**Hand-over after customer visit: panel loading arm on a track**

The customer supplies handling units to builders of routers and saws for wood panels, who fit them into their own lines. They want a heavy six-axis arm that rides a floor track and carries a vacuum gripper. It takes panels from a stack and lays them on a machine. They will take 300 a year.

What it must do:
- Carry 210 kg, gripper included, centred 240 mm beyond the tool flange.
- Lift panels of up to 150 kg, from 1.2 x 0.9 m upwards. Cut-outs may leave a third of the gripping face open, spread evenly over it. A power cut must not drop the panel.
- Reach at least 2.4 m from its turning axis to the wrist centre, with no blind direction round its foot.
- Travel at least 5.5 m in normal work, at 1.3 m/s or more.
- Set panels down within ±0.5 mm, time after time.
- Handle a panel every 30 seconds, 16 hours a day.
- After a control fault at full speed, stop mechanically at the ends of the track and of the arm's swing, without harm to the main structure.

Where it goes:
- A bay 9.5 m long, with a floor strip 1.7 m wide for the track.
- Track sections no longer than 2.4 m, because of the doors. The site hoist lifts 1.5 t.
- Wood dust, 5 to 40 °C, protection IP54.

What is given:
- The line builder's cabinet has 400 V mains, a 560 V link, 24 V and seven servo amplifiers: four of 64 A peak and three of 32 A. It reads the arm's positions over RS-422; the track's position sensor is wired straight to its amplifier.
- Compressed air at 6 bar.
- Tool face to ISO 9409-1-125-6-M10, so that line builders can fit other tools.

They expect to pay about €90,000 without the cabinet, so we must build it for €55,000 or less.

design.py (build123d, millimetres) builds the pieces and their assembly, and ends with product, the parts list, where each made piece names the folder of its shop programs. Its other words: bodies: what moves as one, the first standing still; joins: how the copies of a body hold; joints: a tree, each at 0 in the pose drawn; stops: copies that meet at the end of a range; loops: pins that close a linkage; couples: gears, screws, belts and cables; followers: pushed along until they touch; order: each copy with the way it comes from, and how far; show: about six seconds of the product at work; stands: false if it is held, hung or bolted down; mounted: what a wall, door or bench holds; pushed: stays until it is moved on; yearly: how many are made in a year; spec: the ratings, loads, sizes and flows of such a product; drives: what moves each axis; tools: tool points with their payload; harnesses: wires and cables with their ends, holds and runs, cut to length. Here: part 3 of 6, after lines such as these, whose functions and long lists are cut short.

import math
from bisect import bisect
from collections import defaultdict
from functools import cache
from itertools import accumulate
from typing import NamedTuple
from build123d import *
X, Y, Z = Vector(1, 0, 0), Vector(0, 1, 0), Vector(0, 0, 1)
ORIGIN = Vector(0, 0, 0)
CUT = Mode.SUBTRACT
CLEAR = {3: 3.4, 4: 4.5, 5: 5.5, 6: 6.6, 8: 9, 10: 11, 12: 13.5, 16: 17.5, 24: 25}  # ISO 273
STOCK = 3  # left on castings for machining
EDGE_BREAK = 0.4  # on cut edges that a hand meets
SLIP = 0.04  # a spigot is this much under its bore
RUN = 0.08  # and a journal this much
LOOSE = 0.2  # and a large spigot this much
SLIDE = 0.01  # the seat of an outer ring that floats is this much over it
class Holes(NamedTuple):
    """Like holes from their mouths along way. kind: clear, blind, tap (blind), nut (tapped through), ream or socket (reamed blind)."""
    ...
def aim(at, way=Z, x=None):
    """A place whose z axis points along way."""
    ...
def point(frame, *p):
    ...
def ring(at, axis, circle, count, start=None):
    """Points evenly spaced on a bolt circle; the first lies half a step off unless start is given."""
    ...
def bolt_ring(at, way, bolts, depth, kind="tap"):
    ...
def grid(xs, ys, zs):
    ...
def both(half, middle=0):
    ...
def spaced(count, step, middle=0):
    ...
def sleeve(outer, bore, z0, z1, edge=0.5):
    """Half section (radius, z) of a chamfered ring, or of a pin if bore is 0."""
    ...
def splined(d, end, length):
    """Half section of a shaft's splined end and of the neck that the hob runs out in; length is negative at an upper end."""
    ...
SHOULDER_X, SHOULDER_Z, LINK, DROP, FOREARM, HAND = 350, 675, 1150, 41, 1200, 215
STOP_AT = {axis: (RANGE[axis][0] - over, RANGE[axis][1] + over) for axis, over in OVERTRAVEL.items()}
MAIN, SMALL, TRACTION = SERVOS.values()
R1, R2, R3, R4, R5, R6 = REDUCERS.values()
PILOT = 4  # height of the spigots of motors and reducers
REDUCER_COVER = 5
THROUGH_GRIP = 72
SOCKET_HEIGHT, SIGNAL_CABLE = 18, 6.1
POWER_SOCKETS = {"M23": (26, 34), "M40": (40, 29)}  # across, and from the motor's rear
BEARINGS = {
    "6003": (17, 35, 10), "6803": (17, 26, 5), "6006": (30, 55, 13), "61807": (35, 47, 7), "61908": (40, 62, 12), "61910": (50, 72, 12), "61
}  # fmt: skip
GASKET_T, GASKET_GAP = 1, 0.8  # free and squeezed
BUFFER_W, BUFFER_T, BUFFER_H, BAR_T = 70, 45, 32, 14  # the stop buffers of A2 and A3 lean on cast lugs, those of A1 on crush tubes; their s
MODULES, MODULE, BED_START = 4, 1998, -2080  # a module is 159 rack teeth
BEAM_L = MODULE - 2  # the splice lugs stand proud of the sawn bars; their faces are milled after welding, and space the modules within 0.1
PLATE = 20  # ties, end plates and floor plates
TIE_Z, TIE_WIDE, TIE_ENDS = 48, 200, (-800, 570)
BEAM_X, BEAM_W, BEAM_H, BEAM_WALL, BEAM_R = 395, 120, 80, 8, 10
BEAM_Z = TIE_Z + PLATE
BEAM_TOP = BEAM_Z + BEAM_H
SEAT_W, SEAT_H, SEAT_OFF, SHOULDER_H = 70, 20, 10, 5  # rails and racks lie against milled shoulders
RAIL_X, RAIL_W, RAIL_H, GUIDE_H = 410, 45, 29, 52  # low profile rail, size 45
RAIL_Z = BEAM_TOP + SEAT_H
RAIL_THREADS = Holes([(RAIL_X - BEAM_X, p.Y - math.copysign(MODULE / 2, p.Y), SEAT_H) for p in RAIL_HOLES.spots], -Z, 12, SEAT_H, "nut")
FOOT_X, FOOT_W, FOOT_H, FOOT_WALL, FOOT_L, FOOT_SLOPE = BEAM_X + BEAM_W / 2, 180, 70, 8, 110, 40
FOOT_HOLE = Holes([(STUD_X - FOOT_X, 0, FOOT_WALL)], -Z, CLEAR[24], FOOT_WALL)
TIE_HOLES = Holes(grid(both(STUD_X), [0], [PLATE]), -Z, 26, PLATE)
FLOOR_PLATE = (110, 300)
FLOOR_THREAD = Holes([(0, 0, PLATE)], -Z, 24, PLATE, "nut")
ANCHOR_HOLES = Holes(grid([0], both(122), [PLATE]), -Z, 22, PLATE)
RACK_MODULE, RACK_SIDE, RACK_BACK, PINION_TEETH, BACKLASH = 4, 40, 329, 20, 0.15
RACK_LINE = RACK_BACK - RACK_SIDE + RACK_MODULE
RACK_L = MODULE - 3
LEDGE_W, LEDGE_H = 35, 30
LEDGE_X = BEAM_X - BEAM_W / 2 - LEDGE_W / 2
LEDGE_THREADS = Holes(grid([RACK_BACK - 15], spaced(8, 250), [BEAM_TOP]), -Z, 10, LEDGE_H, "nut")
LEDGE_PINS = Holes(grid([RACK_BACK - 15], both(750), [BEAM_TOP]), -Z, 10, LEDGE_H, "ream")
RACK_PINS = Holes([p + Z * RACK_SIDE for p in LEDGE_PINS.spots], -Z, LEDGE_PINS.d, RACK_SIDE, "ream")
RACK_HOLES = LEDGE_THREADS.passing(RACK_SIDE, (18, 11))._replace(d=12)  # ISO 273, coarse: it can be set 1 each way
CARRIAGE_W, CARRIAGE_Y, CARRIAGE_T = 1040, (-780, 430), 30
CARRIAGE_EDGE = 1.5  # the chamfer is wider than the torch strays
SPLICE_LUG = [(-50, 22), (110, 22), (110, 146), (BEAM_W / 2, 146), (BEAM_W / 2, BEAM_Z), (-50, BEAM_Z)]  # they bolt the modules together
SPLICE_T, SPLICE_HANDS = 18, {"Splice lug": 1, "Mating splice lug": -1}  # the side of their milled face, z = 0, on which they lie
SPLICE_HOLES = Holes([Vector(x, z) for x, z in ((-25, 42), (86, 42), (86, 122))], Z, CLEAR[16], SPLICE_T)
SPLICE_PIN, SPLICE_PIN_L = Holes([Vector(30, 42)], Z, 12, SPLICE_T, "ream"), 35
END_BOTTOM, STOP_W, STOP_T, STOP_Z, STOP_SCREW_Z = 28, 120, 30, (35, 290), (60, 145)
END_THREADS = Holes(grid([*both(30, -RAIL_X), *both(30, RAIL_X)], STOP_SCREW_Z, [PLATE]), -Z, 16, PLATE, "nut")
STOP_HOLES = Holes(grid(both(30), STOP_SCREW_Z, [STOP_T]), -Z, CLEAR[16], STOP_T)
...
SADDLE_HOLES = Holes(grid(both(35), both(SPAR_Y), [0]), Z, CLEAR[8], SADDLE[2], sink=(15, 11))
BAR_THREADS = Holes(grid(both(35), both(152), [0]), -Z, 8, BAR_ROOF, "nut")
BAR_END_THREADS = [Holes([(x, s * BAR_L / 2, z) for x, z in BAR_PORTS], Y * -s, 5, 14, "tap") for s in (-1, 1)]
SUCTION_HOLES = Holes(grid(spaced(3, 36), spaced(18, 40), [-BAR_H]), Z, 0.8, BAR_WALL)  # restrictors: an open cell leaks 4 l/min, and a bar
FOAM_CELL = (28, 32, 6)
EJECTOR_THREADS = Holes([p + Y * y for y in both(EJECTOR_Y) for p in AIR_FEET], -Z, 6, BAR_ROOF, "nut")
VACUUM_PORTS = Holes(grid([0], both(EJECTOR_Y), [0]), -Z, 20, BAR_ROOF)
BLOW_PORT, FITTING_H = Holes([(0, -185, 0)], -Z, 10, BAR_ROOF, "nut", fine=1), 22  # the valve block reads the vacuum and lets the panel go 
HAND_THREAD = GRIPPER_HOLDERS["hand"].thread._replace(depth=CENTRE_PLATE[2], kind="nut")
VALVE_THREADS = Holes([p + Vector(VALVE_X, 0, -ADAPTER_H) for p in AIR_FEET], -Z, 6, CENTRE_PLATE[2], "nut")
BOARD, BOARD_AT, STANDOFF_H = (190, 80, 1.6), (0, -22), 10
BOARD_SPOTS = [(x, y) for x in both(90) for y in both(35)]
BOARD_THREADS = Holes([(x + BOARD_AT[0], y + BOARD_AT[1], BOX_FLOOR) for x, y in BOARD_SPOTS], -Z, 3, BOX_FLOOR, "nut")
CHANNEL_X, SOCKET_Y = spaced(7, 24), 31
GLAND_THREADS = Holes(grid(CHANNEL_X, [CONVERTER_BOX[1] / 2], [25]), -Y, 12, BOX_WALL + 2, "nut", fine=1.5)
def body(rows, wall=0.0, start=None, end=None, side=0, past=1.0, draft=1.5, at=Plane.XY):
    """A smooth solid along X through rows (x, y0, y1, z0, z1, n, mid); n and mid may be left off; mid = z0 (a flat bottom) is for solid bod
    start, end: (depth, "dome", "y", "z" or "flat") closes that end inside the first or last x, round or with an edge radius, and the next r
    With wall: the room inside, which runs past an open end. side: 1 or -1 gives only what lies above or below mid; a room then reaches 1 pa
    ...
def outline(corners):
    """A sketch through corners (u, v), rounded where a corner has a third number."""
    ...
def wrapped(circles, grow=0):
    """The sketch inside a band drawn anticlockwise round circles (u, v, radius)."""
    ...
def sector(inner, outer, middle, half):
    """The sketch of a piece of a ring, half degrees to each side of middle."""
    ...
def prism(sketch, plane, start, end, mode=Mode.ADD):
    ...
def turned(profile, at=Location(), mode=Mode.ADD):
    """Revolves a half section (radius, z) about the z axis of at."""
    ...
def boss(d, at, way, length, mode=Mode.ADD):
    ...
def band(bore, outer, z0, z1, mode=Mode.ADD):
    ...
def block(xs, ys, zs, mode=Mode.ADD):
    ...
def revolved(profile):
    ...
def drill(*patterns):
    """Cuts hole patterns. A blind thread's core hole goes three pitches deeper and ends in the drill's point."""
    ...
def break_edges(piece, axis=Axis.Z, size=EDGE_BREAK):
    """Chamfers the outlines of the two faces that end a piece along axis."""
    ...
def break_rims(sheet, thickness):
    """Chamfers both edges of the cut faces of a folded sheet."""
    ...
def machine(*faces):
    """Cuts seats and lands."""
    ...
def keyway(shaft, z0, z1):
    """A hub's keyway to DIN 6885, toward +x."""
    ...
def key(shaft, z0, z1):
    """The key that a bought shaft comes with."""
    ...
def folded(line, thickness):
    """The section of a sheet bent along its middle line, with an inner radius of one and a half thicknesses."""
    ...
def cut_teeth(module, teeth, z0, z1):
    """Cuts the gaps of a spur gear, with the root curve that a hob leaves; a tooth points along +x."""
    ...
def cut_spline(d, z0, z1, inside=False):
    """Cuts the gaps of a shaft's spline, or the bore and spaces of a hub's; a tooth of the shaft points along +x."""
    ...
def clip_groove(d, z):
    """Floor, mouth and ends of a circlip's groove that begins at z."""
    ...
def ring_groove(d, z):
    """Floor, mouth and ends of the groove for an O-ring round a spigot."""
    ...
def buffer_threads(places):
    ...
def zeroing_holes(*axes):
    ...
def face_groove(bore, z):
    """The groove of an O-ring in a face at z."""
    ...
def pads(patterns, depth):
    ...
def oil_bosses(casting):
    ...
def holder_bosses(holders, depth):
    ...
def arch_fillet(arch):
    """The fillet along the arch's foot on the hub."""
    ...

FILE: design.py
def link_relief(grow=0):
    """What the link's foot is cut back by: the arch over the hub, and the slot that the rod eye swings in."""
    reach = 56 if grow else 0  # the cheeks are solid
    with BuildPart() as slot:
        side = [(-150 + grow, -90), (-150 + grow, 40, 20), (-235 + grow, 175 + grow), (-320, 175 + grow), (-320, -90)]
        prism(outline(side), Plane.XZ, *both(EYE_SLOT / 2 + reach, -ROD_PIN.Y))
        if not grow:
            fillet([edge for edge in slot.edges().filter_by(Axis.Y, reverse=True) if edge.center().X > ROD_PIN.X - EYE_R], SLOT_FILLET)
    with BuildPart() as relief:
        with BuildSketch(Plane.XZ):
            with BuildLine():
                arch = ThreePointArc(*[(x, z + grow) for x, z in OVERHANG])
                Polyline((OVERHANG[2][0], OVERHANG[2][1] + grow), (215, -120), (-300, -120), (-300, ROD_PIN.Z + 30), (ROD_PIN.X, ROD_PIN.Z), (OVERHANG[0][0], OVERHANG[0][1] + grow))
            make_face()
            if not grow:
                with Locations((ROD_PIN.X, ROD_PIN.Z)):
                    Circle(CHEEK_R, mode=CUT)
        extrude(amount=340)
        if not grow:
            add(arch_fillet(Plane.XZ * arch.edge()), mode=CUT)
        add(slot.part)
    return relief.part


def link_room():
    with BuildPart() as room:
        add(body(LINK_ROWS, LINK_WALL, end=LINK_HEAD, at=LINK_PLANE))
        add(link_relief(LINK_WALL + 2), mode=CUT)
        turned(CAP_WEB, aim(ELBOW, Y, Z), CUT)
    return room.part


@cache
def link_casting():
    with BuildPart() as link:
        add(body(LINK_ROWS, end=LINK_HEAD, at=LINK_PLANE))
        add(link_relief(), mode=CUT)
        boss(CROWN_D, CROWN_AT, -Y, CROWN_T)
        turned([(0, HUB_OUT), (HUB_R, HUB_OUT, 14), (HUB_R, HUB_FACE + STOCK), (0, HUB_FACE + STOCK)], aim(ORIGIN, Y, -Z))
        add(link_room(), mode=CUT)
        turned([(0, HUB_OUT + 16), (160, HUB_OUT + 16, 12), (160, 0), (0, 0)], aim(ORIGIN, Y, -Z), CUT)
        # the head: seat for the elbow reducer's output, and the mouth under the cap
        inside = A3_FACE - ELBOW_WALL - STOCK
        bore = R3.pilot / 2 - STOCK
        turned([(bore, inside), (84, inside), (92, inside + 8), (152, inside + 8), (152, -120), (136, -120), (136, A3_FACE - 4), (124, A3_FACE - 4), (118, A3_FACE + STOCK), (bore, A3_FACE + STOCK)], aim(ELBOW, Y, -Z))
        turned([(CAP_BORE / 2, CAP_FACE - STOCK), (CAP_D / 2 + 2, CAP_FACE - STOCK), (CAP_D / 2 + 16, -226), (CAP_D / 2 + 10, -214), (CAP_BORE / 2, -226)], aim(ELBOW, Y, -Z))
        boss(CAP_BORE, ELBOW + Y * (inside - 5), -Y, 100, CUT)
        turned([(0, -100), (136, -100), (136, A3_FACE + STOCK), (0, A3_FACE + STOCK)], aim(ELBOW, Y, -Z), CUT)
        boss(CORE_HOLE.d + 20, Vector(CORE_HOLE.at) + Y, Y, CORE_HOLE.depth - 1)
        boss(CORE_HOLE.cored, CORE_HOLE.at, Y, CORE_HOLE.depth, CUT)
        for cam in A2_CAMS:  # stop cams, with a rib between them
            prism(sector(HUB_R - 8, A2_STOP_R + BUFFER_W / 2, -cam, A2_CAM_HALF), Plane.XZ, -A2_CAM_Y, 84)
        prism(sector(HUB_R - 8, HUB_R + 22, -sum(A2_CAMS) / 2, (A2_CAMS[1] - A2_CAMS[0]) / 2), Plane.XZ, -A2_CAM_Y, 84)
        prism(sector(*both(BUFFER_W / 2, A3_STOP_R), -90, A3_CAM_HALF), Plane.XZ.shift_origin(ELBOW), -A3_CAM_Y, 130)
        prism(sector(146, A3_STOP_R + 45, -90, 20), Plane.XZ.shift_origin(ELBOW), 122, 146)
        holder_bosses(LINK_HOLDERS, 36)
        pads([LINK_HOLES["earth"]], 24)
    return link.part


def make_link_arm():
    with BuildPart() as link:
        add(link_casting())
        machine(*LINK_SEATS)
        drill(*LINK_HOLES.values(), NOTCHES["A2"], NOTCHES["A3"], *(h.thread for h in LINK_HOLDERS.values()))
    return link.part


@cache
def housing_casting():
    with BuildPart() as room:
        add(body(HOUSING_ROWS, HOUSING_WALL, at=Plane.XZ))
        block(BULKHEAD, both(200), both(300), CUT)
    with BuildPart() as lugs:  # the lug between both A3 buffers, and the ear of the zeroing cartridge
        for back, face in ((BUFFER_T + BAR_T, BUFFER_H - A3_STOP_Y), (BUFFER_T - 4, -A3_STOP_Y)):
            corners = [point(at, x, back, 0) for at in A3_BUFFERS for x in both(BUFFER_W / 2)]
            prism(outline([(p.X, p.Z) for p in corners]), Plane.XZ, 10, face)
        ear = ZEROING["A3"].spots[0]
        boss(17, ear, -Y, EAR_L)
        block(both(8.5), (ear.Y, ear.Y - 12), (ear.Z, -130))
        add(room.part, mode=CUT)
        prism(sector(R3.across / 2 - 10, A3_STOP_R, 15, 17), Plane.XZ.shift_origin(A3_AXIS), 38, -HOUSING_RIGHT - 1)  # it ties the lug to the reducer's flange
    with BuildPart() as housing:
        add(body(HOUSING_ROWS, at=Plane.XZ))
        add(room.part, mode=CUT)
        with BuildSketch(Plane.YZ.offset(HOUSING_REAR - STOCK)):
            RectangleRounded(*REAR_FLANGE)
            RectangleRounded(120, 376, 48, mode=CUT)
        extrude(amount=30)
        for x, _, z in FIXTURE_HOLES[0].spots[:2]:
            boss(FIXTURE_BOSS, (x, -REAR_FLANGE[0] / 2, z), Y, REAR_FLANGE[0])
        turned([(NOSE_PILOT / 2 - STOCK, -10), (97, -19), (100, -46), (R4.across / 2, -30), (R4.across / 2, STOCK), (NOSE_PILOT / 2 - STOCK, STOCK)], aim(X * HOUSING_NOSE, X))
        for y in both(R4.across / 2):  # flats that it lies on in the fixture
            block(both(50, HOUSING_NOSE), both(3, y), both(50), CUT)
        boss(R3.across + 6, A3_AXIS + Y * (HOUSING_RIGHT - STOCK), Y, 38)
        boss(R3.body - 2 * STOCK, A3_AXIS + Y * -43, -Y, 40, CUT)
        block((PULLEY_X["A4"] - 2, BULKHEAD[0] - 14), (-44, 0), both(MOTOR_STEP / 2 + 50, MOTOR_STEP / 2), CUT)  # room for the A4 belt
        with BuildSketch(Plane.XZ.offset(30)):  # the reducer's room opens to both sides of the bulkhead
            with Locations((0, DROP)):
                Circle(R3.body / 2 - STOCK)
            with Locations((sum(BULKHEAD) / 2, 0)):
                Rectangle(BULKHEAD[1] - BULKHEAD[0], 500, mode=CUT)
        extrude(amount=20, mode=CUT)
        with BuildSketch(Plane.XZ.offset(-HOUSING_LEFT - STOCK)):
            with Locations((0, DROP)):
                RectangleRounded(MAIN.side + 6, MAIN.side + 6, 22)
        extrude(amount=34)
        boss(MAIN.spigot - 2 * STOCK, A3_AXIS + Y * 50, Y, 60, CUT)
        with BuildSketch(Plane.YZ.offset(BULKHEAD[0])):
            SlotOverall(104, 86, 90)
        extrude(amount=HOUSING_HOLES["bearing"].depth)
        boss(BULKHEAD_SEAT.cored, X * BULKHEAD[0], X, HOUSING_HOLES["bearing"].depth, CUT)
        for size, depth, mode in ((HATCH, 20, Mode.ADD), (HATCH_OPENING, 34, CUT)):
            with BuildSketch(Plane(HATCH_AT).offset(STOCK)):
                RectangleRounded(*size)
            extrude(amount=-depth, mode=mode)
        add(lugs.part)
        holder_bosses(HOUSING_HOLDERS, 30)
        pads(LOAD_THREADS, 60)
    return housing.part


def make_arm_housing():
    with BuildPart() as housing:
        add(housing_casting())
        machine(HOUSING_BACK, HATCH_FACE, *HOUSING_SEATS)
        drill(*HOUSING_HOLES.values(), *FIXTURE_HOLES, *FIXTURE_PLUGS.values(), *(h.thread for h in HOUSING_HOLDERS.values()))
        drill(buffer_threads(A3_BUFFERS), *zeroing_holes("A3"), *LOAD_THREADS, BULKHEAD_VENTS)
    return housing.part


def make_forearm_tube():
    with BuildPart() as tube:
        turned(FOREARM_TUBE)
        drill(*NOSE_HOLES)
    return tube.part


def swing_scoops(grow=0):
    """The room that the swing's nose takes from the fork toward both ends of its range."""
    reach, neck = STOP_AT["A5"][1], SWING_NECK - 3 - grow
    with BuildPart() as scoops:
        with BuildSketch(Plane(Rot(0, -reach, 0))):
            with Locations((neck, 0)):
                Rectangle(62, R6.across + 12 + 2 * grow, align=(Align.MIN, Align.CENTER))
        revolve(axis=Axis.Y, revolution_arc=2 * reach)
        for end in (-reach, reach):
            turned(sleeve(R6.across + 14 + 2 * grow, 0, neck + 0.5, 240, 2), Rot(0, end, 0) * aim(ORIGIN, X))
    return scoops.part


def fork_gap(wall=0):
    """The fork's root is a wedge, whose faces carry the buffers; wall: so much further in."""
    corner = point(SWING_ENDS[0], 260, 0, wall)
    tip = -(SWING_R + SWING_BUFFER_L + wall) / math.sin(math.radians(STOP_AT["A5"][1]))
    return outline([(tip, 0, 20), (corner.X, -corner.Z), (150, -corner.Z), (150, corner.Z), (corner.X, corner.Z)])

@cache
def wrist_casting():
    right, left = FLANK["A6"] + STOCK, FLANK["A5"] + STOCK
    with BuildSketch() as neck:
        add(wrapped(WRIST_OUTLINE, -WRIST_RIM))
        add(fork_gap(10), mode=CUT)
    with BuildPart() as wells:  # wells in both flanks, with a bearing wall left in the right arm of the fork
        prism(wrapped(WRIST_OUTLINE, -WRIST_RIM), Plane.XZ, 14 - SUPPORT_Y, right)
        prism(neck.sketch, Plane.XZ, SWING_HALF + STOCK, right)
        block((WRIST_ROOT, GEAR_ROOM[0][0]), (-70, 0), both(90), CUT)
        prism(neck.sketch, Plane.XZ, -SWING_HALF - LONGER["A5"] - STOCK, -left)
        add(swing_scoops(6), mode=CUT)
        for seat in WRIST_ROLLERS.values():
            boss(34, Vector(seat.spots[0]) - seat.way * STOCK, seat.way, 62, CUT)
    with BuildPart() as wrist:
        for y, crown in ((-right, 0), ((left - right) / 2, 6), (left, 0)):
            with BuildSketch(Plane.XZ.offset(-y)):
                add(wrapped(WRIST_OUTLINE, crown))
        loft()
        turned([(0, -STOCK), (94, -STOCK), (94, 14, 10), (78, 75), (0, 75)], aim(X * WRIST_ROOT, X))
        prism(fork_gap(), Plane.XZ, -FORK[1], -FORK[0], CUT)
        add([swing_scoops(), wells.part], mode=CUT)
        boss(R5.hub + 6, Y * (A5_FACE - STOCK), Y, 8)
        prism(outline(GEAR_ROOM + [(x, -z, r) for x, z, r in GEAR_ROOM[::-1]]), Plane.XZ, -GEAR_ROOM_Y[1], -GEAR_ROOM_Y[0], CUT)
        turned([(0, A5_GEAR + 1), (GEAR_WAY / 2, A5_GEAR + 1), (GEAR_WAY / 2, A6_GEAR + 2, 6), (19, A6_GEAR + 2), (14, A6_GEAR + 7), (14, A6_GEAR + 14), (0, A6_GEAR + 14)], aim(ORIGIN, X), CUT)
        for spot in WRIST_VENTS[0].spots:
            boss(22, (spot.X, GEAR_ROOM_Y[0], spot.Z), Y, GEAR_ROOM_Y[1] - GEAR_ROOM_Y[0])
        boss(QUILL_D - 2 * STOCK, X * (WRIST_ROOT - STOCK), X, 50, CUT)
        boss(CARRIER_SEAT.cored, ORIGIN, Y, left, CUT)
        boss(116, ORIGIN, -Y, right, CUT)
        for axis, side in SIDES.items():
            boss(CARTRIDGE_NOSE - 2 * STOCK, X * CROSS_X[axis], Y * side, left, CUT)
        oil_bosses("wrist")
        root_ear, fork_ear = (ZEROING[axis].spots[0] for axis in ("A4", "A5"))
        pads([ZEROING["A4"]], EAR_L)
        block((root_ear.X - EAR_L, root_ear.X), both(11), (root_ear.Z, -80))
        prism(outline([(90, -42), (fork_ear.X + 24, -42, 14), (fork_ear.X + 24, 42, 14), (90, 42)]), Plane.XZ, -left, -FORK[1])  # the jaws also grip this ear
    return wrist.part


def make_wrist_body():
    with BuildPart() as wrist:
        add(wrist_casting())
        machine(*WRIST_FLANKS, *WRIST_SEATS, CARRIER_SEAT, NOSE_BEARING_SEAT, *OIL_FACES["wrist"])
        drill(*WRIST_HOLES.values(), *WRIST_ROLLERS.values(), *WRIST_VENTS, *SWING_BUFFERS, *zeroing_holes("A4", "A5"), *OIL_PLUGS["wrist"])
    return wrist.part


def swing_side(wall=0):
    with BuildSketch() as side:
        Circle(SWING_R - wall)
        Rectangle(SWING_NECK - wall if wall else SWING_NECK + 4, 2 * (SWING_R - wall), align=(Align.MIN, Align.CENTER))
        if wall:
            fillet(side.vertices().group_by(Axis.X)[-1], 24)
    return side.sketch


@cache
def swing_casting():
    with BuildPart() as swing:
        prism(swing_side(), Plane.XZ, 6 - SWING_LEFT, SWING_HALF - 1)
        fillet([e for e in swing.edges().group_by(Axis.Y)[0] if e.center().X < SWING_NECK - 1], 6)
        boss(CARTRIDGE_D + 8, ORIGIN, -Y, SWING_HALF + STOCK)
        turned([(0, 14), (SWING_R - 1, 14), (SWING_NECK - 1, 32, 6), (SWING_NECK - 1, SWING_LEFT + STOCK), (0, SWING_LEFT + STOCK)], aim(ORIGIN, Y, -X))
        turned([(0, SWING_NECK), (SWING_R - 1, SWING_NECK, 3), (SWING_R - 1, SWING_NOSE + STOCK), (0, SWING_NOSE + STOCK)], aim(ORIGIN, X))
        block((SWING_NECK, SWING_NOSE), both(18), both(SWING_R))  # flats that meet the buffers
        pads([NOTCHES["A5"]], 10)
        oil_bosses("swing")
        ear = SWING_FIXTURE[1].spots[0]
        prism(wrapped([(ear.X, 0, 9), (-100, 0, 16)]), Plane.XZ, -ear.Y - SWING_FIXTURE[1].depth, -ear.Y)
        finger = ZEROING["A6"].spots[0].X
        prism(outline([(120, 90), (146, 90), (146, 100), (finger, 100), (finger, 116), (140, 116, 20)]), Plane(ORIGIN, X, X.cross(A6_EAR)), -10, 10)
        pads([ZEROING["A6"]], 19)
        prism(swing_side(13), Plane.XZ, -SWING_ROOM_Y[1], -SWING_ROOM_Y[0], CUT)  # gear room
        for spot in SWING_HOLES["cartridge"].spots:  # bosses keep the cartridge's threads out of the oil
            boss(22, spot, Y, 25)
        boss(70, ORIGIN, X, SWING_NOSE, CUT)
        boss(R5.body - 2 * STOCK, Y * SWING_ROOM_Y[1], Y, 50, CUT)
        boss(CARTRIDGE_NOSE - 2 * STOCK, ORIGIN, -Y, 60, CUT)
        boss(R6.body - 2 * STOCK, X * (A6_FACE - R6.length - 1), X, 50, CUT)
    return swing.part


def make_swing_housing():
    with BuildPart() as swing:
        add(swing_casting())
        machine(*SWING_SEATS, *OIL_FACES["swing"])
        drill(*SWING_HOLES.values(), *SWING_FIXTURE, *zeroing_holes("A6"), NOTCHES["A5"], *OIL_PLUGS["swing"])
    return swing.part


def cover_casting():
    with BuildPart() as cover:
        extrude(Plane.XY.offset(-STOCK) * wrapped(WRIST_OUTLINE), amount=COVER_RIM + STOCK, taper=2)
        extrude(Plane.XY.offset(COVER_RIM) * wrapped(WRIST_OUTLINE, -13), amount=COVER_H - COVER_RIM, taper=20)
        fillet(cover.edges().group_by(Axis.Z)[-1], 10)
        extrude(Plane.XY.offset(-STOCK) * wrapped(WRIST_OUTLINE, -WRIST_RIM), amount=COVER_H - COVER_WALL + STOCK, taper=22, mode=CUT)
    return cover.part


def make_wrist_cover():
    with BuildPart() as cover:
        add(cover_casting())
        split(bisect_by=Plane.XY)
        drill(COVER_HOLES)
    return cover.part


# ================================================================ track
def make_beam():
    with BuildPart() as beam:
        with BuildSketch(Plane.XZ):
            RectangleRounded(BEAM_W, BEAM_H, BEAM_R)
            offset(amount=-BEAM_WALL, mode=CUT)
        extrude(amount=BEAM_L / 2, both=True)
    return beam.part


def make_rail_seat():
    with BuildPart() as seat:
        block(both(SEAT_W / 2, SEAT_OFF), both(BEAM_L / 2), (0, SEAT_H + SHOULDER_H))
        block((RAIL_X - BEAM_X - RAIL_W / 2, SEAT_W), both(BEAM_L / 2), (SEAT_H, SEAT_H + SHOULDER_H), CUT)
        drill(RAIL_THREADS)
    return seat.part


def make_rack_ledge():
    with BuildPart() as ledge:
        block(both(LEDGE_W / 2, LEDGE_X), both(BEAM_L / 2), (BEAM_TOP - LEDGE_H, BEAM_TOP + SHOULDER_H))
        block((0, RACK_BACK), both(BEAM_L / 2), (BEAM_TOP, BEAM_TOP + SHOULDER_H), CUT)
        drill(LEDGE_THREADS, LEDGE_PINS)
    return ledge.part


def make_cross_tie():
    with BuildPart() as tie:
        block(TIE_ENDS, both(TIE_WIDE / 2), (0, PLATE))
        fillet(tie.edges().filter_by(Axis.Z), 5)
        break_edges(tie)
        drill(TIE_HOLES, TIE_THREADS)
    return tie.part


def make_foot():
    fall = FOOT_H * math.tan(math.radians(FOOT_SLOPE))
    with BuildPart() as foot:
        with BuildSketch(Plane.XZ):
            Polygon((0, 0), (FOOT_L, 0), (FOOT_L - fall, FOOT_H), (0, FOOT_H), align=None)
        extrude(amount=FOOT_W / 2, both=True)
        block((0, FOOT_L), both(FOOT_W / 2 - FOOT_WALL), (FOOT_WALL, FOOT_H), CUT)
        drill(FOOT_HOLE)
    return foot.part


def make_floor_plate():
    with BuildPart() as plate:
        with BuildSketch():
            RectangleRounded(*FLOOR_PLATE, 10)
        extrude(amount=PLATE)
        drill(FLOOR_THREAD, ANCHOR_HOLES)
    return plate.part


def make_end_plate():
    with BuildPart() as plate:
        block(both(RAIL_X + STOP_W / 2), (END_BOTTOM, RAIL_Z), (0, PLATE))
        block(both(TRAY_W / 2 + 5, CHAINS[0].X), (BEAM_Z, RAIL_Z), (0, PLATE), CUT)  # the chain's bend runs out here
        fillet(plate.edges().filter_by(Axis.Z), 8)
        break_edges(plate)
        drill(END_THREADS, BED_EARTH)
    return plate.part


def make_stop_plate():
    with BuildPart() as plate:
        block(both(STOP_W / 2), STOP_Z, (0, STOP_T))
        fillet(plate.edges().filter_by(Axis.Z), 10)
        boss(BUFFER_D + 2, BUFFER_AT, -Z, STOP_T, CUT)
        drill(STOP_HOLES)
    return plate.part


def splice_lug(hand):
    with BuildPart() as lug:
        prism(outline(SPLICE_LUG), Plane.XY, *sorted((0, hand * SPLICE_T)))
        fillet(lug.edges().filter_by(Axis.Z), 3)
        drill(*(holes._replace(way=Z * hand) for holes in (SPLICE_HOLES, SPLICE_PIN)))
    return lug.part


def make_splice_lug():
    return splice_lug(SPLICE_HANDS["Splice lug"])


def make_mating_splice_lug():
    return splice_lug(SPLICE_HANDS["Mating splice lug"])


def make_switch_tab():
    with BuildPart() as tab:
        block((0, TAB[0]), both(TAB[1] / 2), (-TAB[2], 0))
        fillet(tab.edges().filter_by(Axis.Z), 3)
        drill(SWITCH_THREAD)
    return tab.part


def make_rack():
    pitch, lean = math.pi * RACK_MODULE, math.tan(math.radians(20))
    half = pitch / 4 + BACKLASH / 2
    flank = [(depth, half - depth * lean) for depth in (-1.1 * RACK_MODULE, 1.25 * RACK_MODULE)]
    with BuildPart() as rack:
        block((RACK_BACK - RACK_SIDE, RACK_BACK), both(RACK_L / 2), (BEAM_TOP, BEAM_TOP + RACK_SIDE))
        with BuildSketch(Plane.XY.offset(BEAM_TOP)):
            with Locations(*[(RACK_LINE, y) for y in spaced(round(MODULE / pitch) + 1, pitch)]):
                Polygon(*[(u, -v) for u, v in flank], *flank[::-1], align=None)
        extrude(amount=RACK_SIDE, mode=CUT)
        drill(RACK_HOLES, RACK_PINS, NOTCHES["track"])
    return rack.part


def make_chain_tray():
    with BuildPart() as tray:
        prism(folded(TRAY, TRAY_T), Plane.XZ, *both(MODULE / 2))
        drill(TRAY_HOLES, ANCHORAGE_HOLES, GLIDE_HOLES)
        with BuildSketch():
            with Locations(*GLIDE_SLOTS.spots):
                SlotCenterToCenter(2 * GLIDE_SLIDE, GLIDE_SLOTS.d, 90)
        extrude(amount=TRAY_T, mode=CUT)
        break_rims(tray, TRAY_T)
    return tray.part


def make_tray_post():
    with BuildPart() as post:
        with BuildSketch(Plane.YZ):
            RectangleRounded(TRAY_POST, TRAY_POST, 2 * TRAY_POST_WALL)
            offset(amount=-TRAY_POST_WALL, mode=CUT)
        extrude(amount=TRAY_POST_L / 2, both=True)
        drill(TRAY_POST_HOLE)
    return post.part


def make_eccentric_ring():
    with BuildPart() as eccentric:
        turned(ECCENTRIC_RING)
        machine(ECCENTRIC_BORE)
        drill(ECCENTRIC_HOLES)
    return eccentric.part


def make_carriage():
    with BuildPart() as carriage:
        block(both(CARRIAGE_W / 2), CARRIAGE_Y, (-CARRIAGE_T, 0))
        fillet(carriage.edges().filter_by(Axis.Z), 20)
        break_edges(carriage, size=CARRIAGE_EDGE)
        machine(*CARRIAGE_SEATS, GAUGE_WELL, *BLOCK_SINKS)
        drill(ZEROING["track"], FELT_THREAD, DECK_COVER_THREADS.placed(DECK_COVER_AT))
        drill(BLOCK_HOLES, BASE_BOLTS, CARRIAGE_PINS, GEARBOX_THREADS, TOW_FIXING, SHROUD_FIXING, DECK_EARTH, *(h.thread for h in DECK_HOLDERS.values()))
    return carriage.part


def make_deck_cover():
    with BuildPart() as cover:
        with BuildSketch():
            Circle(DECK_COVER[0] / 2)
        extrude(amount=DECK_COVER[1])
        drill(DECK_COVER_HOLES)
    return cover.part


def make_tow_arm():
    with BuildPart() as arm:
        prism(folded(TOW_ARM, TOW_T), Plane.XZ, *both(TOW_W / 2))
        drill(TOW_THREADS, TOW_HOLES)
    return arm.part


def make_track_pinion():
    with BuildPart() as pinion:
        turned(TRACK_PINION)
        cut_teeth(RACK_MODULE, PINION_TEETH, 0, RACK_SIDE)
        keyway(GEARBOX_SHAFT, 0, 60)
        drill(TRACK_PINION_SCREW)
    return pinion.part


def make_pinion_guard():
    with BuildPart() as guard:
        prism(folded(SHROUD, SHROUD_T), Plane.YZ, *SHROUD_X)
        drill(SHROUD_DRAIN, SHROUD_THREADS.passing(SHROUD_T))
    return guard.part


# ================================================================ base and column fittings
def drum_casting():
    with BuildPart() as drum:
        turned(DRUM, Rot(0, 0, 180))
        split(bisect_by=Plane.YZ.offset(1))
        with BuildSketch(Plane.XY.offset(PLINTH_Z)):
            with PolarLocations(EAR_CIRCLE / 2 - 8, 2, -45, 180):
                SlotOverall(EAR_W + 16, EAR_W)
            Circle(DRUM[2][0] + 1, mode=CUT)
        extrude(amount=EAR_T)
        for y in both(POST_R):  # the zeroing post stands in the seam
            boss(24, (0, y, DRUM[0][1]), Z, 10, CUT)
    return drum.part


def make_drum_half():
    with BuildPart() as drum:
        add(drum_casting())
        drill(DRUM_HOLES)
    return drum.part


def make_a1_cam():
    with BuildPart() as cam:
        with BuildSketch(Plane.XY.offset(A1_CAM_Z)):
            add([sector(R1.body / 2 + 1, 244, 0, 39), sector(240, DRAG_R + HORN_W / 2, 0, DRAG_HORN)])
            fillet(vertices(), 6)
        extrude(amount=A1_CAM_T)
        drill(A1_CAM_HOLES)
    return cam.part


def drag_outlines():
    """Of the drag stop's foot, whose ends meet the buffers squarely, and of its horn."""
    with BuildSketch() as foot:
        add(sector(*both(BUFFER_W / 2, DRAG_R), 0, DRAG_REACH))
        with PolarLocations(DRAG_R, 2, -DRAG_REACH, 4 * DRAG_REACH):
            Rectangle(2 * BUFFER_W, 2 * (BUFFER_T + BAR_T), mode=CUT)
    return foot.sketch, sector(*both(HORN_W / 2, DRAG_R), 0, DRAG_HORN)


def make_drag_stop():
    with BuildPart() as stop:
        for sketch, top in zip(drag_outlines(), (BUFFER_H, A1_CAM_Z + A1_CAM_T - TROUGH_FLOOR - 2)):
            prism(sketch, Plane.XY, 0, top)
    return stop.part


def make_crush_tube():
    with BuildPart() as tube:
        with BuildSketch(Plane.XZ):
            RectangleRounded(CRUSH_W, CRUSH_H, 2 * CRUSH_WALL, align=(Align.CENTER, Align.MIN))
            offset(amount=-CRUSH_WALL, mode=CUT)
        extrude(amount=2 * CRUSH_HALF, both=True)
        prism(sector(*CHANNEL[:2], 0, CRUSH_ANGLE / 2), Plane(X * -CRUSH_R), -1, CRUSH_H + 1, Mode.INTERSECT)
        drill(*CRUSH_HOLES)
    return tube.part


def make_trough_cover():
    with BuildPart() as cover:
        with BuildSketch(Plane.XY.offset(TROUGH_TOP)):
            add(sector(*TROUGH))
            add(sector(*both(HORN_W / 2 + 2, DRAG_R), TROUGH[2], DRAG_WAY + DRAG_HORN + CRUSH_WAY), mode=CUT)
            fillet(vertices(), 4)
        extrude(amount=TROUGH_COVER_T)
        drill(TROUGH_THREADS.passing(TROUGH_COVER_T))
    return cover.part


def make_zeroing_post():
    with BuildPart() as post:
        turned(ZEROING_POST)
        drill(NOTCHES["A1"])
    return post.part


def make_cable_tube():
    with BuildPart() as tube:
        turned(CABLE_TUBE)
        drill(TUBE_HOLES)
    return tube.part


def make_centre_wheel():
    with BuildPart() as wheel:
        turned(CENTRE_WHEEL)
        cut_teeth(A1_MODULE, WHEEL_TEETH, 0, WHEEL_T)
        drill(WHEEL_HOLES)
    return wheel.part


def make_a1_pinion():
    with BuildPart() as pinion:
        turned(A1_PINION)
        cut_teeth(A1_MODULE, A1_PINION_TEETH, 0, A1_PINION_FACE)
        keyway(MAIN.shaft, 0, 50)
        drill(A1_PINION_SCREW)
    return pinion.part


def lid_threads(box):
    length, width, depth = box
    us, vs = (spaced(count, (side - 16) / (count - 1)) for count, side in zip(BOX_POSTS[box], (length, width)))
    return Holes(grid(us, (vs[0], vs[-1]), [depth]) + grid((us[0], us[-1]), vs[1:-1], [depth]), -Z, 5, 12, "tap")


def box_mouth(box, draft=0):
    u, v = (side / 2 - BOX_WALL - draft for side in box[:2])
    corner = [(u, v - 18, 6), (u - 18, v, 6)]
    half = corner + [(-a, b, r) for a, b, r in corner[::-1]]
    return outline(half + [(-a, -b, r) for a, b, r in half])


def box_posts(box):
    """The sketches of the posts along a box's walls."""
    return [Pos(p.X, p.Y) * Face(Wire.make_circle(7.5)) for p in lid_threads(box).spots if abs(p.X) < box[0] / 2 - 20 or abs(p.Y) < box[1] / 2 - 20]


def box_casting(box, back=0):
    """An open box with a post under each screw of its lid; its floor lies on z = 0. back: stock under it."""
    length, width, depth = box
    with BuildPart() as room:
        for z, draft in ((depth + STOCK, 0), (BOX_FLOOR, depth / 30)):
            with BuildSketch(Plane.XY.offset(z)):
                add(box_mouth(box, draft))
        loft(ruled=True)
        for post in box_posts(box):
            prism(post, Plane.XY, 0, depth + STOCK, CUT)
    with BuildPart() as casting:
        with BuildSketch(Plane.XY.offset(depth + STOCK)):
            RectangleRounded(length, width, 8)
        extrude(amount=-depth - STOCK - back, taper=1)
        add(room.part, mode=CUT)
    return casting.part


def junction_casting():
    with BuildPart() as casting:
        add(box_casting(JUNCTION_BOX, STOCK))
        with BuildSketch(Plane(ENTRY_AT)):
            RectangleRounded(*ENTRY[:2], 10)
        extrude(amount=STOCK)
        boss(22, Vector(BOX_EARTH.spots[0]) + Z * STOCK, -Z, 20)
    return casting.part


def make_junction_box():
    with BuildPart() as box:
        add(junction_casting())
        split(bisect_by=Plane.XY)
        split(bisect_by=Plane.XY.offset(JUNCTION_BOX[2]), keep=Keep.BOTTOM)
        machine(ENTRY_FACE, BOX_EARTH_FACE)
        with BuildSketch(Plane(ENTRY_AT)):
            SlotOverall(*JUNCTION_PORT[2:])
        extrude(amount=-BOX_FLOOR, mode=CUT)
        drill(lid_threads(JUNCTION_BOX), JUNCTION_FIXING, ENTRY_THREADS.placed(ENTRY_AT), BOX_EARTH)
    return box.part


def make_port_gasket():
    (left, right), top = JUNCTION_PAD
    with BuildPart() as gasket:
        with BuildSketch():
            with Locations((JUNCTION_PORT[0], top - JUNCTION.position.Z)):
                RectangleRounded(right - left, 80, 4, align=(Align.CENTER, Align.MAX))
            with Locations(JUNCTION_PORT[:2]):
                SlotOverall(*JUNCTION_PORT[2:], mode=CUT)
        extrude(amount=GASKET_T)
        drill(JUNCTION_FIXING)
    return gasket.part


def rim_gasket(box):
    with BuildPart() as gasket:
        with BuildSketch(Plane.XY.offset(box[2])):
            RectangleRounded(*box[:2], 8)
            add(box_mouth(box), mode=CUT)
            for post in box_posts(box):
                add(post)
        extrude(amount=GASKET_T)
        drill(lid_threads(box).passing(GASKET_T))
    return gasket.part


def make_panel_gasket():
    return rim_gasket(JUNCTION_BOX)


def box_lid(box):
    with BuildPart() as lid:
        with BuildSketch(Plane.XY.offset(box[2])):
            RectangleRounded(*box[:2], 8)
        extrude(amount=LID_T)
        drill(lid_threads(box).passing(LID_T))
    return lid.part


def make_connector_panel():
    with BuildPart() as panel:
        add(box_lid(JUNCTION_BOX))
        break_edges(panel)
        with BuildSketch(Plane.XY.offset(JUNCTION_BOX[2])):
            for use, at in INLETS.items():
                with Locations(at):
                    RectangleRounded(INLET_L[use] - 7, INLET_W - 8, 2)
        extrude(amount=LID_T, mode=CUT)
        drill(INLET_THREADS, PANEL_EARTH)
    return panel.part


def make_converter_box():
    with BuildPart() as box:
        add(box_casting(CONVERTER_BOX))
        split(bisect_by=Plane.XY.offset(CONVERTER_BOX[2]), keep=Keep.BOTTOM)
        drill(lid_threads(CONVERTER_BOX), CONVERTER_FIXING, BOARD_THREADS, GLAND_THREADS)
    return box.part


def make_converter_lid():
    return box_lid(CONVERTER_BOX)


def make_converter_gasket():
    return rim_gasket(CONVERTER_BOX)


def make_converter_board():
    with BuildPart() as board:
        with BuildSketch():
            Rectangle(*BOARD[:2])
            with Locations(*BOARD_SPOTS):
                Circle(1.6, mode=CUT)
            with Locations(*[(peg, SOCKET_Y + 4.32) for x in CHANNEL_X[:6] for peg in both(2.35, x)], (CHANNEL_X[6], SOCKET_Y + 4.32)):  # pegs of the Micro-Fit sockets
                Circle(1.5, mode=CUT)
        extrude(amount=BOARD[2])
    return board.part

def make_hose_guard():
    with BuildPart() as guard:
        prism(folded(GUARD, GUARD_T), Plane.YZ, *GUARD_X)
        break_rims(guard, GUARD_T)
        drill(GUARD_THREADS.passing(GUARD_T))
    return guard.part


def make_elbow_cap():
    with BuildPart() as cap:
        turned(CAP)
        drill(CAP_HOLES)
    return cap.part


# ================================================================ counterbalance
def pin_profile(length):
    r = (PIN_D - PIN_PLAY) / 2
    return [(0, -PIN_HEAD_T), (PIN_HEAD / 2 - 1, -PIN_HEAD_T), (PIN_HEAD / 2, 1 - PIN_HEAD_T), (PIN_HEAD / 2, 0), (r, 0), (r, length - 2), (r - 1, length), (0, length)]


def flanged_pin(length):
    with BuildPart() as pin:
        turned(pin_profile(length))
        drill(PIN_HOLES, NIPPLE_THREAD, *GREASE_WAYS)
    return pin.part


def make_trunnion_pin():
    return flanged_pin(TRUNNION_PIN_L)


def make_rod_pin():
    return flanged_pin(ROD_PIN_L)


def make_thrust_ring():
    return revolved(THRUST_RING)


def make_balancer_can():
    with BuildPart() as can:
        band(CAN_D - 2 * CAN_WALL, CAN_D, *CAN_Z)
        drill(*CAN_HOLES, HOOD_THREADS)
    return can.part


def make_balancer_lid():
    with BuildPart() as lid:
        turned(CAN_LID)
        drill(LID_HOLES)
    return lid.part


def make_balancer_hood():
    with BuildPart() as hood:
        prism(folded(HOOD, HOOD_T), Plane.XY, *HOOD_Z)
        break_rims(hood, HOOD_T)
        drill(HOOD_THREADS.passing(HOOD_T))
    return hood.part


def make_trunnion_yoke():
    with BuildPart() as yoke:
        turned(YOKE)
        machine(*YOKE_WINDOWS)
        drill(TIE_BORES, TIE_BOLTS._replace(kind="nut"), *YOKE_SOCKETS)
    return yoke.part


def make_cylinder():
    return revolved(CYLINDER)


def make_cylinder_head():
    with BuildPart() as head:
        turned(CYLINDER_HEAD)
        drill(HEAD_PORTS, *HEAD_PLUGS, GAUGE_PORTS, *OIL_WAYS)
    return head.part


def make_piston():
    with BuildPart() as piston:
        turned(PISTON)
        band(*PISTON_SEAL, CUT)
    return piston.part


def make_piston_rod():
    return revolved(PISTON_ROD)


def rod_eye_outline():
    with BuildSketch() as eye:
        Circle(EYE_R)
        Rectangle(EYE_SHANK, EYE_W, align=(Align.MAX, Align.CENTER))
        fillet([v for v in eye.vertices() if -EYE_R < v.X < 0], 15)
    return eye.sketch


def make_rod_eye():
    with BuildPart() as eye:
        extrude(rod_eye_outline(), amount=EYE_W)
        boss(PIVOT_D, ORIGIN, Z, EYE_W, CUT)
        drill(EYE_THREAD)
    return eye.part


# ================================================================ wrist drives
def make_motor_plate():
    with BuildPart() as plate:
        with BuildSketch(Plane.YZ.offset(MOTOR_FACE)):
            RectangleRounded(*REAR_FLANGE)
            with Locations(*[(0, z) for z in both(MOTOR_STEP)]):
                SlotCenterToCenter(2 * SMALL.slide, MOTOR_SLOT, 90, mode=CUT)
        extrude(amount=MOTOR_PLATE_T)
        break_edges(plate, Axis.X)
        machine(MOTOR_PLATE_SEATS["A6"])
        drill(MOTOR_PLATE_THREADS, MOTOR_PLATE_DOWELS, HOUSING_HOLES["plate"].passing(MOTOR_PLATE_T))
    return plate.part


def hatch_sheet(thickness, opening=()):
    with BuildPart() as sheet:
        with BuildSketch():
            RectangleRounded(*HATCH)
            if opening:
                RectangleRounded(*opening, mode=CUT)
        extrude(amount=thickness)
        drill(HATCH_THREADS.passing(thickness))
    return sheet.part


def make_belt_hatch():
    return hatch_sheet(HATCH_T)


def make_hatch_gasket():
    return hatch_sheet(GASKET_T, HATCH_OPENING)


def tube_profile(axis):
    outside, bore, start, end = LONG_SHAFTS[axis]
    rear, front = TUBE_SPLINES[axis]
    plain = sleeve(outside, 0, start, end)
    mouths = [1.5 if socket else 0.3 for socket in TUBE_SOCKETS[axis]]
    return [
        *([*splined(outside, start, rear), (outside / 2, start + rear + NECK)] if rear else plain[:2]),
        *([(outside / 2, end - front - NECK), *splined(outside, end, -front)] if front else plain[2:4]),
        (bore / 2 + mouths[1], end), (bore / 2, end - mouths[1]), (bore / 2, start + mouths[0]), (bore / 2 + mouths[0], start),
    ]  # fmt: skip


def tube_ends(axis, lengths):
    """For each end of a tube that has such a spline: where the spline begins and ends, and the way into the tube."""
    return [(end, end + way * length, way) for end, way, length in zip(LONG_SHAFTS[axis][2:], (1, -1), lengths[axis]) if length]


def long_shaft(axis):
    outside, bore, _, _ = LONG_SHAFTS[axis]
    with BuildPart() as shaft:
        turned(tube_profile(axis))
        for start, end, _ in tube_ends(axis, TUBE_SPLINES):
            cut_spline(outside, start, end)
        for start, end, way in tube_ends(axis, TUBE_SOCKETS):
            band(0, bore + 3, *sorted((end, end + way * SOCKET_RELIEF)), CUT)
            cut_spline(bore + 2, start, end, inside=True)
    return shaft.part


def make_a4_shaft():
    with BuildPart() as shaft:
        add(long_shaft("A4"))
        band(*clip_groove(LONG_SHAFTS["A4"][0], A4_CLIP), CUT)
    return shaft.part


def make_a5_shaft():
    with BuildPart() as shaft:
        add(long_shaft("A5"))
        band(*clip_groove(LONG_SHAFTS["A5"][0], A5_TUBE_CLIP), CUT)
    return shaft.part


def make_a6_shaft():
    with BuildPart() as shaft:
        add(long_shaft("A6"))
        drill(TUBE_PIN_HOLE)
    return shaft.part


def make_a5_gear_shaft():
    with BuildPart() as shaft:
        turned(A5_GEAR_SHAFT)
        band(*clip_groove(GEAR_SEAT_D, A5_CLIP), CUT)
        cut_spline(GEAR_SHAFT_D, A5_TAIL, A5_TAIL + PLUG_SPLINE)
        cut_spline(GEAR_SEAT_D, A5_TIP - A5_SPLINE, A5_TIP)
    return shaft.part


def headed_profile(length):
    head = splined(SMALL.shaft, -HEAD_L, PLUG_SPLINE)
    return [(0, -HEAD_L), *head, (9.8, 0), (SHAFT_D / 2, 0), (SHAFT_D / 2, length - 1.5), (SHAFT_D / 2 - 0.5, length), (0, length)]


def pin_holes(*places, through=SHAFT_D):
    return Holes(grid([through / 2], [0], places), -X, CROSS_PIN, through)


HEAD_PIN_HOLE = pin_holes(HEAD_PIN, through=SMALL.shaft)
TUBE_PIN_HOLE = pin_holes(FOREARM + A5_TAIL + HEAD_PIN, through=LONG_SHAFTS["A6"][0])


def headed_shaft(length, pin):
    with BuildPart() as shaft:
        turned(headed_profile(length))
        cut_spline(SMALL.shaft, -HEAD_L, PLUG_SPLINE - HEAD_L)
        drill(pin_holes(pin))
    return shaft.part


def make_pulley_shaft():
    return headed_shaft(*HEADED_SHAFTS["Pulley shaft"])


def make_a6_gear_shaft():
    with BuildPart() as shaft:
        add(headed_shaft(*HEADED_SHAFTS["A6 gear shaft"]))
        drill(HEAD_PIN_HOLE)
    return shaft.part


def make_quill_housing():
    with BuildPart() as housing:
        turned(QUILL_HOUSING)
        band(*ring_groove(QUILL_D, QUILL_RING), CUT)
    return housing.part


def make_input_housing():
    with BuildPart() as housing:
        turned(INPUT_HOUSING)
        drill(INPUT_THREADS.passing(INPUT_FLANGE_T))
    return housing.part


def cartridge_profile(longer):
    """From the face that it is screwed to."""
    nose, end = (CARTRIDGE_NOSE - SLIP) / 2, CARTRIDGE_L
    return [
        (24, -10 - longer), (33, -10 - longer), (nose, -9 - longer), (nose, 0), (49, 0), (CARTRIDGE_D / 2, 1), (CARTRIDGE_D / 2, CARTRIDGE_COLLAR),
        (52.5, CARTRIDGE_COLLAR), (52.5, end - 1), (51.5, end), (18, end), (RING_SEAT, end - 0.5), (RING_SEAT, end - 10), (15.5, end - 10), (15, end - 11),
        (15, 10 - longer), (RING_SEAT, 10 - longer), (RING_SEAT, -longer), (18.5, -1 - longer), (24, -1 - longer),
    ]  # fmt: skip


def make_cartridge(longer=0):
    with BuildPart() as cartridge:
        turned(cartridge_profile(longer))
        band(*ring_groove(CARTRIDGE_NOSE, CARTRIDGE_RING), CUT)
        drill(CARTRIDGE_HOLES)
    return cartridge.part


def make_long_cartridge():
    return make_cartridge(LONGER["A5"])


def cross_shaft_sizes(longer):
    """Half section and pin holes, from the gear's apex."""
    pulley = MITRE_BACK + longer + CARTRIDGE_L
    return sleeve(SHAFT_D, 0, MITRE_TOE, pulley + PULLEY_L, 1), pin_holes(MITRE_PIN, pulley + PULLEY_PIN)


def make_cross_shaft(longer=0):
    profile, holes = cross_shaft_sizes(longer)
    with BuildPart() as shaft:
        turned(profile)
        drill(holes)
    return shaft.part


def make_long_cross_shaft():
    return make_cross_shaft(LONGER["A5"])


def make_cover_gasket():
    with BuildPart() as gasket:
        with BuildSketch():
            add(wrapped(WRIST_OUTLINE))
            add(wrapped(WRIST_OUTLINE, -WRIST_RIM), mode=CUT)
            with Locations(*COVER_SPOTS):
                Circle(COVER_HOLES.d / 2, mode=CUT)
        extrude(amount=GASKET_T)
    return gasket.part


def make_hose_bracket():
    with BuildPart() as bracket:
        with BuildSketch(Plane.YZ.offset(BRACKET_X)):
            add(outline(BRACKET))
            Circle(R6.body / 2 + 0.5, mode=CUT)
        extrude(amount=BRACKET_T, dir=X)
        drill(BRACKET_HOLES, BRACKET_THREAD)
    return bracket.part


def make_tool_flange():
    with BuildPart() as flange:
        turned(TOOL_FLANGE)
        drill(TOOL_THREADS, TOOL_DOWEL, TOOL_FIXING, NOTCHES["A6"])
    return flange.part


# ================================================================ gripper
def make_gripper_adapter():
    with BuildPart() as adapter:
        turned(ADAPTER)
        drill(TOOL_THREADS.passing(ADAPTER_T), ADAPTER_DOWEL, ADAPTER_THREADS)
    return adapter.part


def make_centre_plate():
    with BuildPart() as plate:
        with BuildSketch(Plane.XY.offset(SPAR_TOP)):
            RectangleRounded(*CENTRE_PLATE[:2], 15)
        extrude(amount=CENTRE_PLATE[2])
        break_edges(plate)
        drill(ADAPTER_THREADS.passing(CENTRE_PLATE[2]), PLATE_HOLES, VALVE_THREADS, HAND_THREAD)
    return plate.part


def spar_section():
    """Outline and hollows of a 40 x 80 profile with six 8 mm slots."""
    flank = [(4.3, SLOT_DEEP), (8, 8.5), (8, SLOT_LIP), (4.1 + EDGE_BREAK, SLOT_LIP), (4.1, SLOT_LIP - EDGE_BREAK), (4.1, EDGE_BREAK), (4.1 + EDGE_BREAK, 0)]
    slot = [(-u, v) for u, v in flank[::-1]] + flank
    w, h = SPAR_W / 2, SPAR_H / 2
    half = [(2 - w, -h), *((u, v - h) for u, v in slot), (w - 2, -h), (w, 2 - h), *((w - v, u + at) for at in both(w) for u, v in slot), (w, h - 2)]
    hollow = [(-16, -8), (16, -8), (16, 8), (-16, 8)]
    return half + [(-u, -v) for u, v in half], [hollow]


def bar_section():
    """Outline and hollows of a suction bar, about its middle: the vacuum chamber, and two that the screws end in."""
    w, h = BAR_W / 2, BAR_H / 2
    edge = [(w - 1, -h), (w, 1 - h), (w, h - 2), (w - 2, h)]
    chamber = [(w - 15, BAR_WALL - h), (w - 15, -12), (12, -12), (12, h - BAR_ROOF)]
    dry = [(16, -8), (w - 5, -8), (w - 5, h - 15), (w - 15, h - 15), (w - 15, h - BAR_ROOF), (16, h - BAR_ROOF)]
    other_edge, other_chamber, other_dry = ([(-u, v) for u, v in half[::-1]] for half in (edge, chamber, dry))
    return edge + other_edge, [chamber + other_chamber, dry, other_dry]


def extrusion(section, plane, length):
    outside, hollows = section
    prism(outline(outside), plane, *both(length / 2))
    for hollow in hollows:
        prism(outline(hollow), plane, *both(length / 2), CUT)


def make_spar():
    with BuildPart() as spar:
        extrusion(spar_section(), Plane.YZ.shift_origin(Z * -SPAR_H / 2), SPAR_L)
        chamfer(spar.faces().filter_by(Axis.X).edges(), EDGE_BREAK)
    return spar.part


def make_saddle():
    with BuildPart() as saddle:
        with BuildSketch():
            RectangleRounded(*SADDLE[:2], 10)
        extrude(amount=SADDLE[2])
        break_edges(saddle)
        drill(SADDLE_HOLES, BAR_THREADS.passing(SADDLE[2]))
    return saddle.part


def make_suction_bar():
    with BuildPart() as bar:
        extrusion(bar_section(), Plane.XZ.shift_origin(Z * -BAR_H / 2), BAR_L)
        drill(BAR_THREADS, *BAR_END_THREADS, SUCTION_HOLES, EJECTOR_THREADS, VACUUM_PORTS, BLOW_PORT)
    return bar.part


def bar_end(thickness):
    with BuildPart() as cap:
        block(both(BAR_W / 2), (BAR_L / 2, BAR_L / 2 + thickness), (-BAR_H, 0))
        fillet(cap.edges().filter_by(Axis.Y), 2)
        drill(BAR_END_THREADS[1].passing(thickness))
    return cap.part


def make_bar_cap():
    return bar_end(BAR_CAP_T)


def make_cap_gasket():
    return bar_end(GASKET_T)


def make_foam_face():
    with BuildPart() as foam:
        with BuildSketch():
            RectangleRounded(BAR_W - 2, BAR_L, 4)
            with Locations(*[(p.X, p.Y) for p in SUCTION_HOLES.spots]):
                RectangleRounded(*FOAM_CELL, mode=CUT)
        extrude(amount=FOAM_T)
    return foam.part


# ================================================================ bought drives
def servo_sockets(s):
    """The mouths of a motor's power and resolver sockets; both face +x."""
    return [Vector(s.side / 2 + SOCKET_HEIGHT - 3, side * round(0.17 * s.side), POWER_SOCKETS[s.plug][1] - s.length) for side in (1, -1)]


def servo_rooms(s):
    """Bore of a motor's case, and where its winding room and its brake room begin and end."""
    wall = -round(0.6 * s.length)
    return round(0.78 * s.side), (wall + 5, -s.flange - 6), (16 - s.length, wall - 5)


def servo_ring(s):
    """Bore of the O-ring in a motor's flange."""
    return s.spigot + 6 + 2 * s.slide


def make_servo_case(s):
    bore, winding, brake = servo_rooms(s)
    notch = s.circle / 2**1.5 - 1.1 * s.screw - s.slide + 30
    with BuildPart() as case:
        with BuildSketch():
            RectangleRounded(s.side, s.side, 14)
        extrude(amount=-s.flange)
        seams = [-s.flange, -0.22 * s.length, -0.6 * s.length, 8 - s.length]
        for front, rear, slimmer in zip(seams, seams[1:], (5, 10, 6)):  # end shield, stator, brake and resolver housing
            with BuildSketch(Plane.XY.offset(rear)):
                Rectangle(s.side - slimmer, s.side - slimmer)
                with GridLocations(2 * notch, 2 * notch, 2, 2):
                    RectangleRounded(60, 60, 1.1 * s.screw, mode=CUT)
            extrude(amount=front - rear)
        turned(sleeve(0.6 * s.side, 0, -s.length, 12 - s.length, 3))
        turned(sleeve(s.spigot - SLIP, 0, -2, PILOT))
        for mouth, d in zip(servo_sockets(s), (POWER_SOCKETS[s.plug][0], 20)):
            boss(d, mouth, -X, SOCKET_HEIGHT + 1)
        for room in (winding, brake):
            band(0, bore, *room, CUT)
        band(0, s.shaft + RUN, brake[0], PILOT, CUT)
        face_groove(servo_ring(s), 0)
        with BuildSketch():
            with Locations(*ring(ORIGIN, Z, s.circle, 4)):
                SlotCenterToCenter(2 * s.slide, CLEAR[s.screw], 90) if s.slide else Circle(CLEAR[s.screw] / 2)
        extrude(amount=-s.flange, mode=CUT)
        with Locations(*ring(Z * (8 - s.length), Z, 0.78 * s.side, 4, 20)):  # screws of the rear cover
            add(Rot(180, 0, 0) * make_screw(5, 4))
        with Locations(*[aim((slimmer / 2 - s.side / 2, 0, -share * s.length), -X) for share, slimmer in ((0.5, 10), (0.87, 6))]):  # two more on the flank
            add(make_screw(5, 4))
    return case.part


def make_servo_rotor(s):
    bore, winding, brake = servo_rooms(s)
    with BuildPart() as rotor:
        turned(sleeve(s.shaft, 0, brake[0] + 2, s.reach, 1))
        band(0, s.shaft + 8, winding[0] + 0.1, winding[1] - 0.1)
        band(0, 0.56 * bore - 2, winding[0] + 14, winding[1] - 14)  # magnets
        band(0, 0.7 * bore, brake[1] - 14, brake[1] - 10)  # brake disc
        band(0, s.shaft + 12, brake[0] + 3, brake[0] + 16)  # resolver rotor
        if s is SMALL:
            band(s.shaft - 0.2, s.shaft, MOTOR_SPLINE - 2, s.reach, CUT)
            cut_spline(s.shaft, MOTOR_SPLINE - 2, s.reach)
            drill(SHAFT_END_THREAD)
        else:
            key(s.shaft, 10, s.reach - 4)
    return rotor.part


def make_servo_stator(s):
    bore, winding, _ = servo_rooms(s)
    with BuildPart() as stator:
        band(0.56 * bore, bore, winding[0] + 14, winding[1] - 14)
        band(0.62 * bore, 0.9 * bore, winding[0] + 2, winding[1] - 2)
    return stator.part


def make_servo_brake(s):
    bore, _, brake = servo_rooms(s)
    with BuildPart() as magnet:
        band(s.shaft + 6, bore, brake[1] - 34, brake[1])
        band(0, 0.7 * bore + 4, brake[1] - 14.3, brake[1] - 9.7, CUT)
    return magnet.part


def make_servo_resolver(s):
    _, _, brake = servo_rooms(s)
    return revolved(sleeve(s.shaft + 34, s.shaft + 13, brake[0], brake[0] + 18))


def reducer_threads(r):
    """The tapped holes of a reducer's case and of its carrier."""
    case = [bolt_ring(Z * -r.flange[1], Z, r.case_bolts, 22)] if r is R4 else []
    carrier = [] if r.through else [bolt_ring(ORIGIN, -Z, r.hub_bolts, 2 * r.hub_bolts[2] + 4)]
    return case, carrier + {R1: [bolt_ring(Z * PILOT, -Z, TUBE_BOLTS, 15)], R5: [INPUT_THREADS]}.get(r, [])


def main_bearing(r):
    """Bore, outside and width of a reducer's two angular-contact bearings, and where they stand."""
    width = round(r.length / 7)
    return r.hub - 8, r.body - 8, width, (10 - r.length, -8 - width)


def reducer_ring(r):
    """Place of the O-ring round the spigot of a reducer's case."""
    return -5 - r.flange[1]


def spigot_play(r):
    return RUN if r in (R4, R5, R6) else LOOSE


def make_reducer_case(r):
    bore, outside, width, places = main_bearing(r)
    with BuildPart() as case:
        turned(sleeve(r.body - spigot_play(r), 0, -r.length, -3, 1))
        turned(sleeve(r.across, 0, -r.flange[1], -r.flange[0], 1))
        if r is R6:
            band(0, 48, MITRE_BACK - A6_FACE + 0.2, -r.length)  # bearing neck of the input shaft
        band(0, r.hub + 1, REDUCER_COVER - r.length, 0, CUT)
        band(0, r.journal + RUN, -200, 0, CUT)
        band(*ring_groove(r.body, reducer_ring(r)), CUT)
        for z in places:
            band(0, outside, z, z + width, CUT)
        drill(*reducer_threads(r)[0] or [bolt_ring(Z * -r.flange[0], -Z, r.case_bolts, r.flange[1] - r.flange[0], "clear")])
        if r.through:
            drill(Holes(ring(Z * -r.length, Z, *r.hub_bolts[:2]), Z, 1.8 * r.hub_bolts[2], REDUCER_COVER), NOTCHES["A4"])
    return case.part


def make_reducer_bearing(r):
    bore, outside, width, _ = main_bearing(r)
    return revolved(sleeve(outside, bore + RUN, 0, width))


def make_reducer_carrier(r):
    bore, outside, width, places = main_bearing(r)
    back = REDUCER_COVER + 1 - r.length
    with BuildPart() as carrier:
        turned(sleeve(r.hub, 0, back, 0, 1))
        if r.pilot:
            turned(sleeve(r.pilot - spigot_play(r), 0, -2, PILOT, 1))
        else:
            band(0, INPUT_D, INPUT_Z[0] - 1, 0, CUT)
        for z in places:
            band(bore, outside, z - 0.05, z + width + 0.05, CUT)
        band(0, r.journal + 1, back, -19, CUT)
        band(0, r.journal + 14, back, back + 3.1, CUT)
        if way := {R1: TUBE_D + 0.1, R2: r.journal + RUN, R4: 50}.get(r):
            band(0, way, back, PILOT, CUT)
        if r is R1:
            face_groove(TUBE_RING, PILOT)
        drill(*reducer_threads(r)[1])
        if r.through:
            drill(bolt_ring(ORIGIN, Z, r.hub_bolts, 0).passing(-back, (1.8 * r.hub_bolts[2], -back - THROUGH_GRIP)))
    return carrier.part


def make_reducer_input(r):
    with BuildPart() as gear:
        band(0, r.journal, -r.length, -20)
        band(0, r.journal + 12, REDUCER_COVER + 0.1 - r.length, REDUCER_COVER + 4 - r.length)
        if r is R1:  # a sleeve round the cable tube, with a seat for the centre wheel
            band(0, r.journal, BASE_TOP - WHEEL_Z, -r.length)
            turned(sleeve(WHEEL_BORE - SLIP, 0, BASE_TOP - WHEEL_Z - 8, -r.length))
            band(0, TUBE_D + 6, -200, 0, CUT)
            drill(WHEEL_THREADS)
        elif r in (R2, R3):  # a keyed socket for the motor's shaft
            mouth, floor = (WEB - 5, WEB - MAIN.reach - 1) if r is R2 else (A3_FACE - HOUSING_LEFT + 5, A3_FACE - HOUSING_LEFT + MAIN.reach + 1)
            band(0, r.journal, min(mouth, -r.length), -20)
            band(0, 50, *sorted((mouth, floor + math.copysign(5, floor - mouth))))
            band(0, MAIN.shaft, *sorted((mouth, floor)), CUT)
            keyway(MAIN.shaft, mouth, floor)
        elif r is R4:  # a splined socket for the tube, and a sliding seat with a lead-in for the bearing that steadies the A5 gear shaft
            seat, mouth = (BEARINGS["61807"][1] + SLIDE) / 2, A5_SHOULDER + 2 - WRIST_ROOT
            band(0, r.journal, -r.length - PLUG_SPLINE, -r.length)
            turned([(0, -200), (seat, -200), (seat, mouth), (seat + 1, mouth + 4), (seat + 1, 0), (0, 0)], mode=CUT)
            cut_spline(LONG_SHAFTS["A4"][0], -r.length - PLUG_SPLINE, 3 - r.length, inside=True)
        elif r is R5:  # a splined socket for the pulley shaft, which comes through the carrier
            band(0, r.journal, INPUT_Z[0] - 4, 0, CUT)
            cut_spline(SMALL.shaft, INPUT_Z[0] - HEAD_L - 1, 0, inside=True)
        else:
            turned(sleeve(r.journal, 0, MITRE_TOE - A6_FACE, 1 - r.length))
            drill(pin_holes(MITRE_PIN - A6_FACE))
    return gear.part
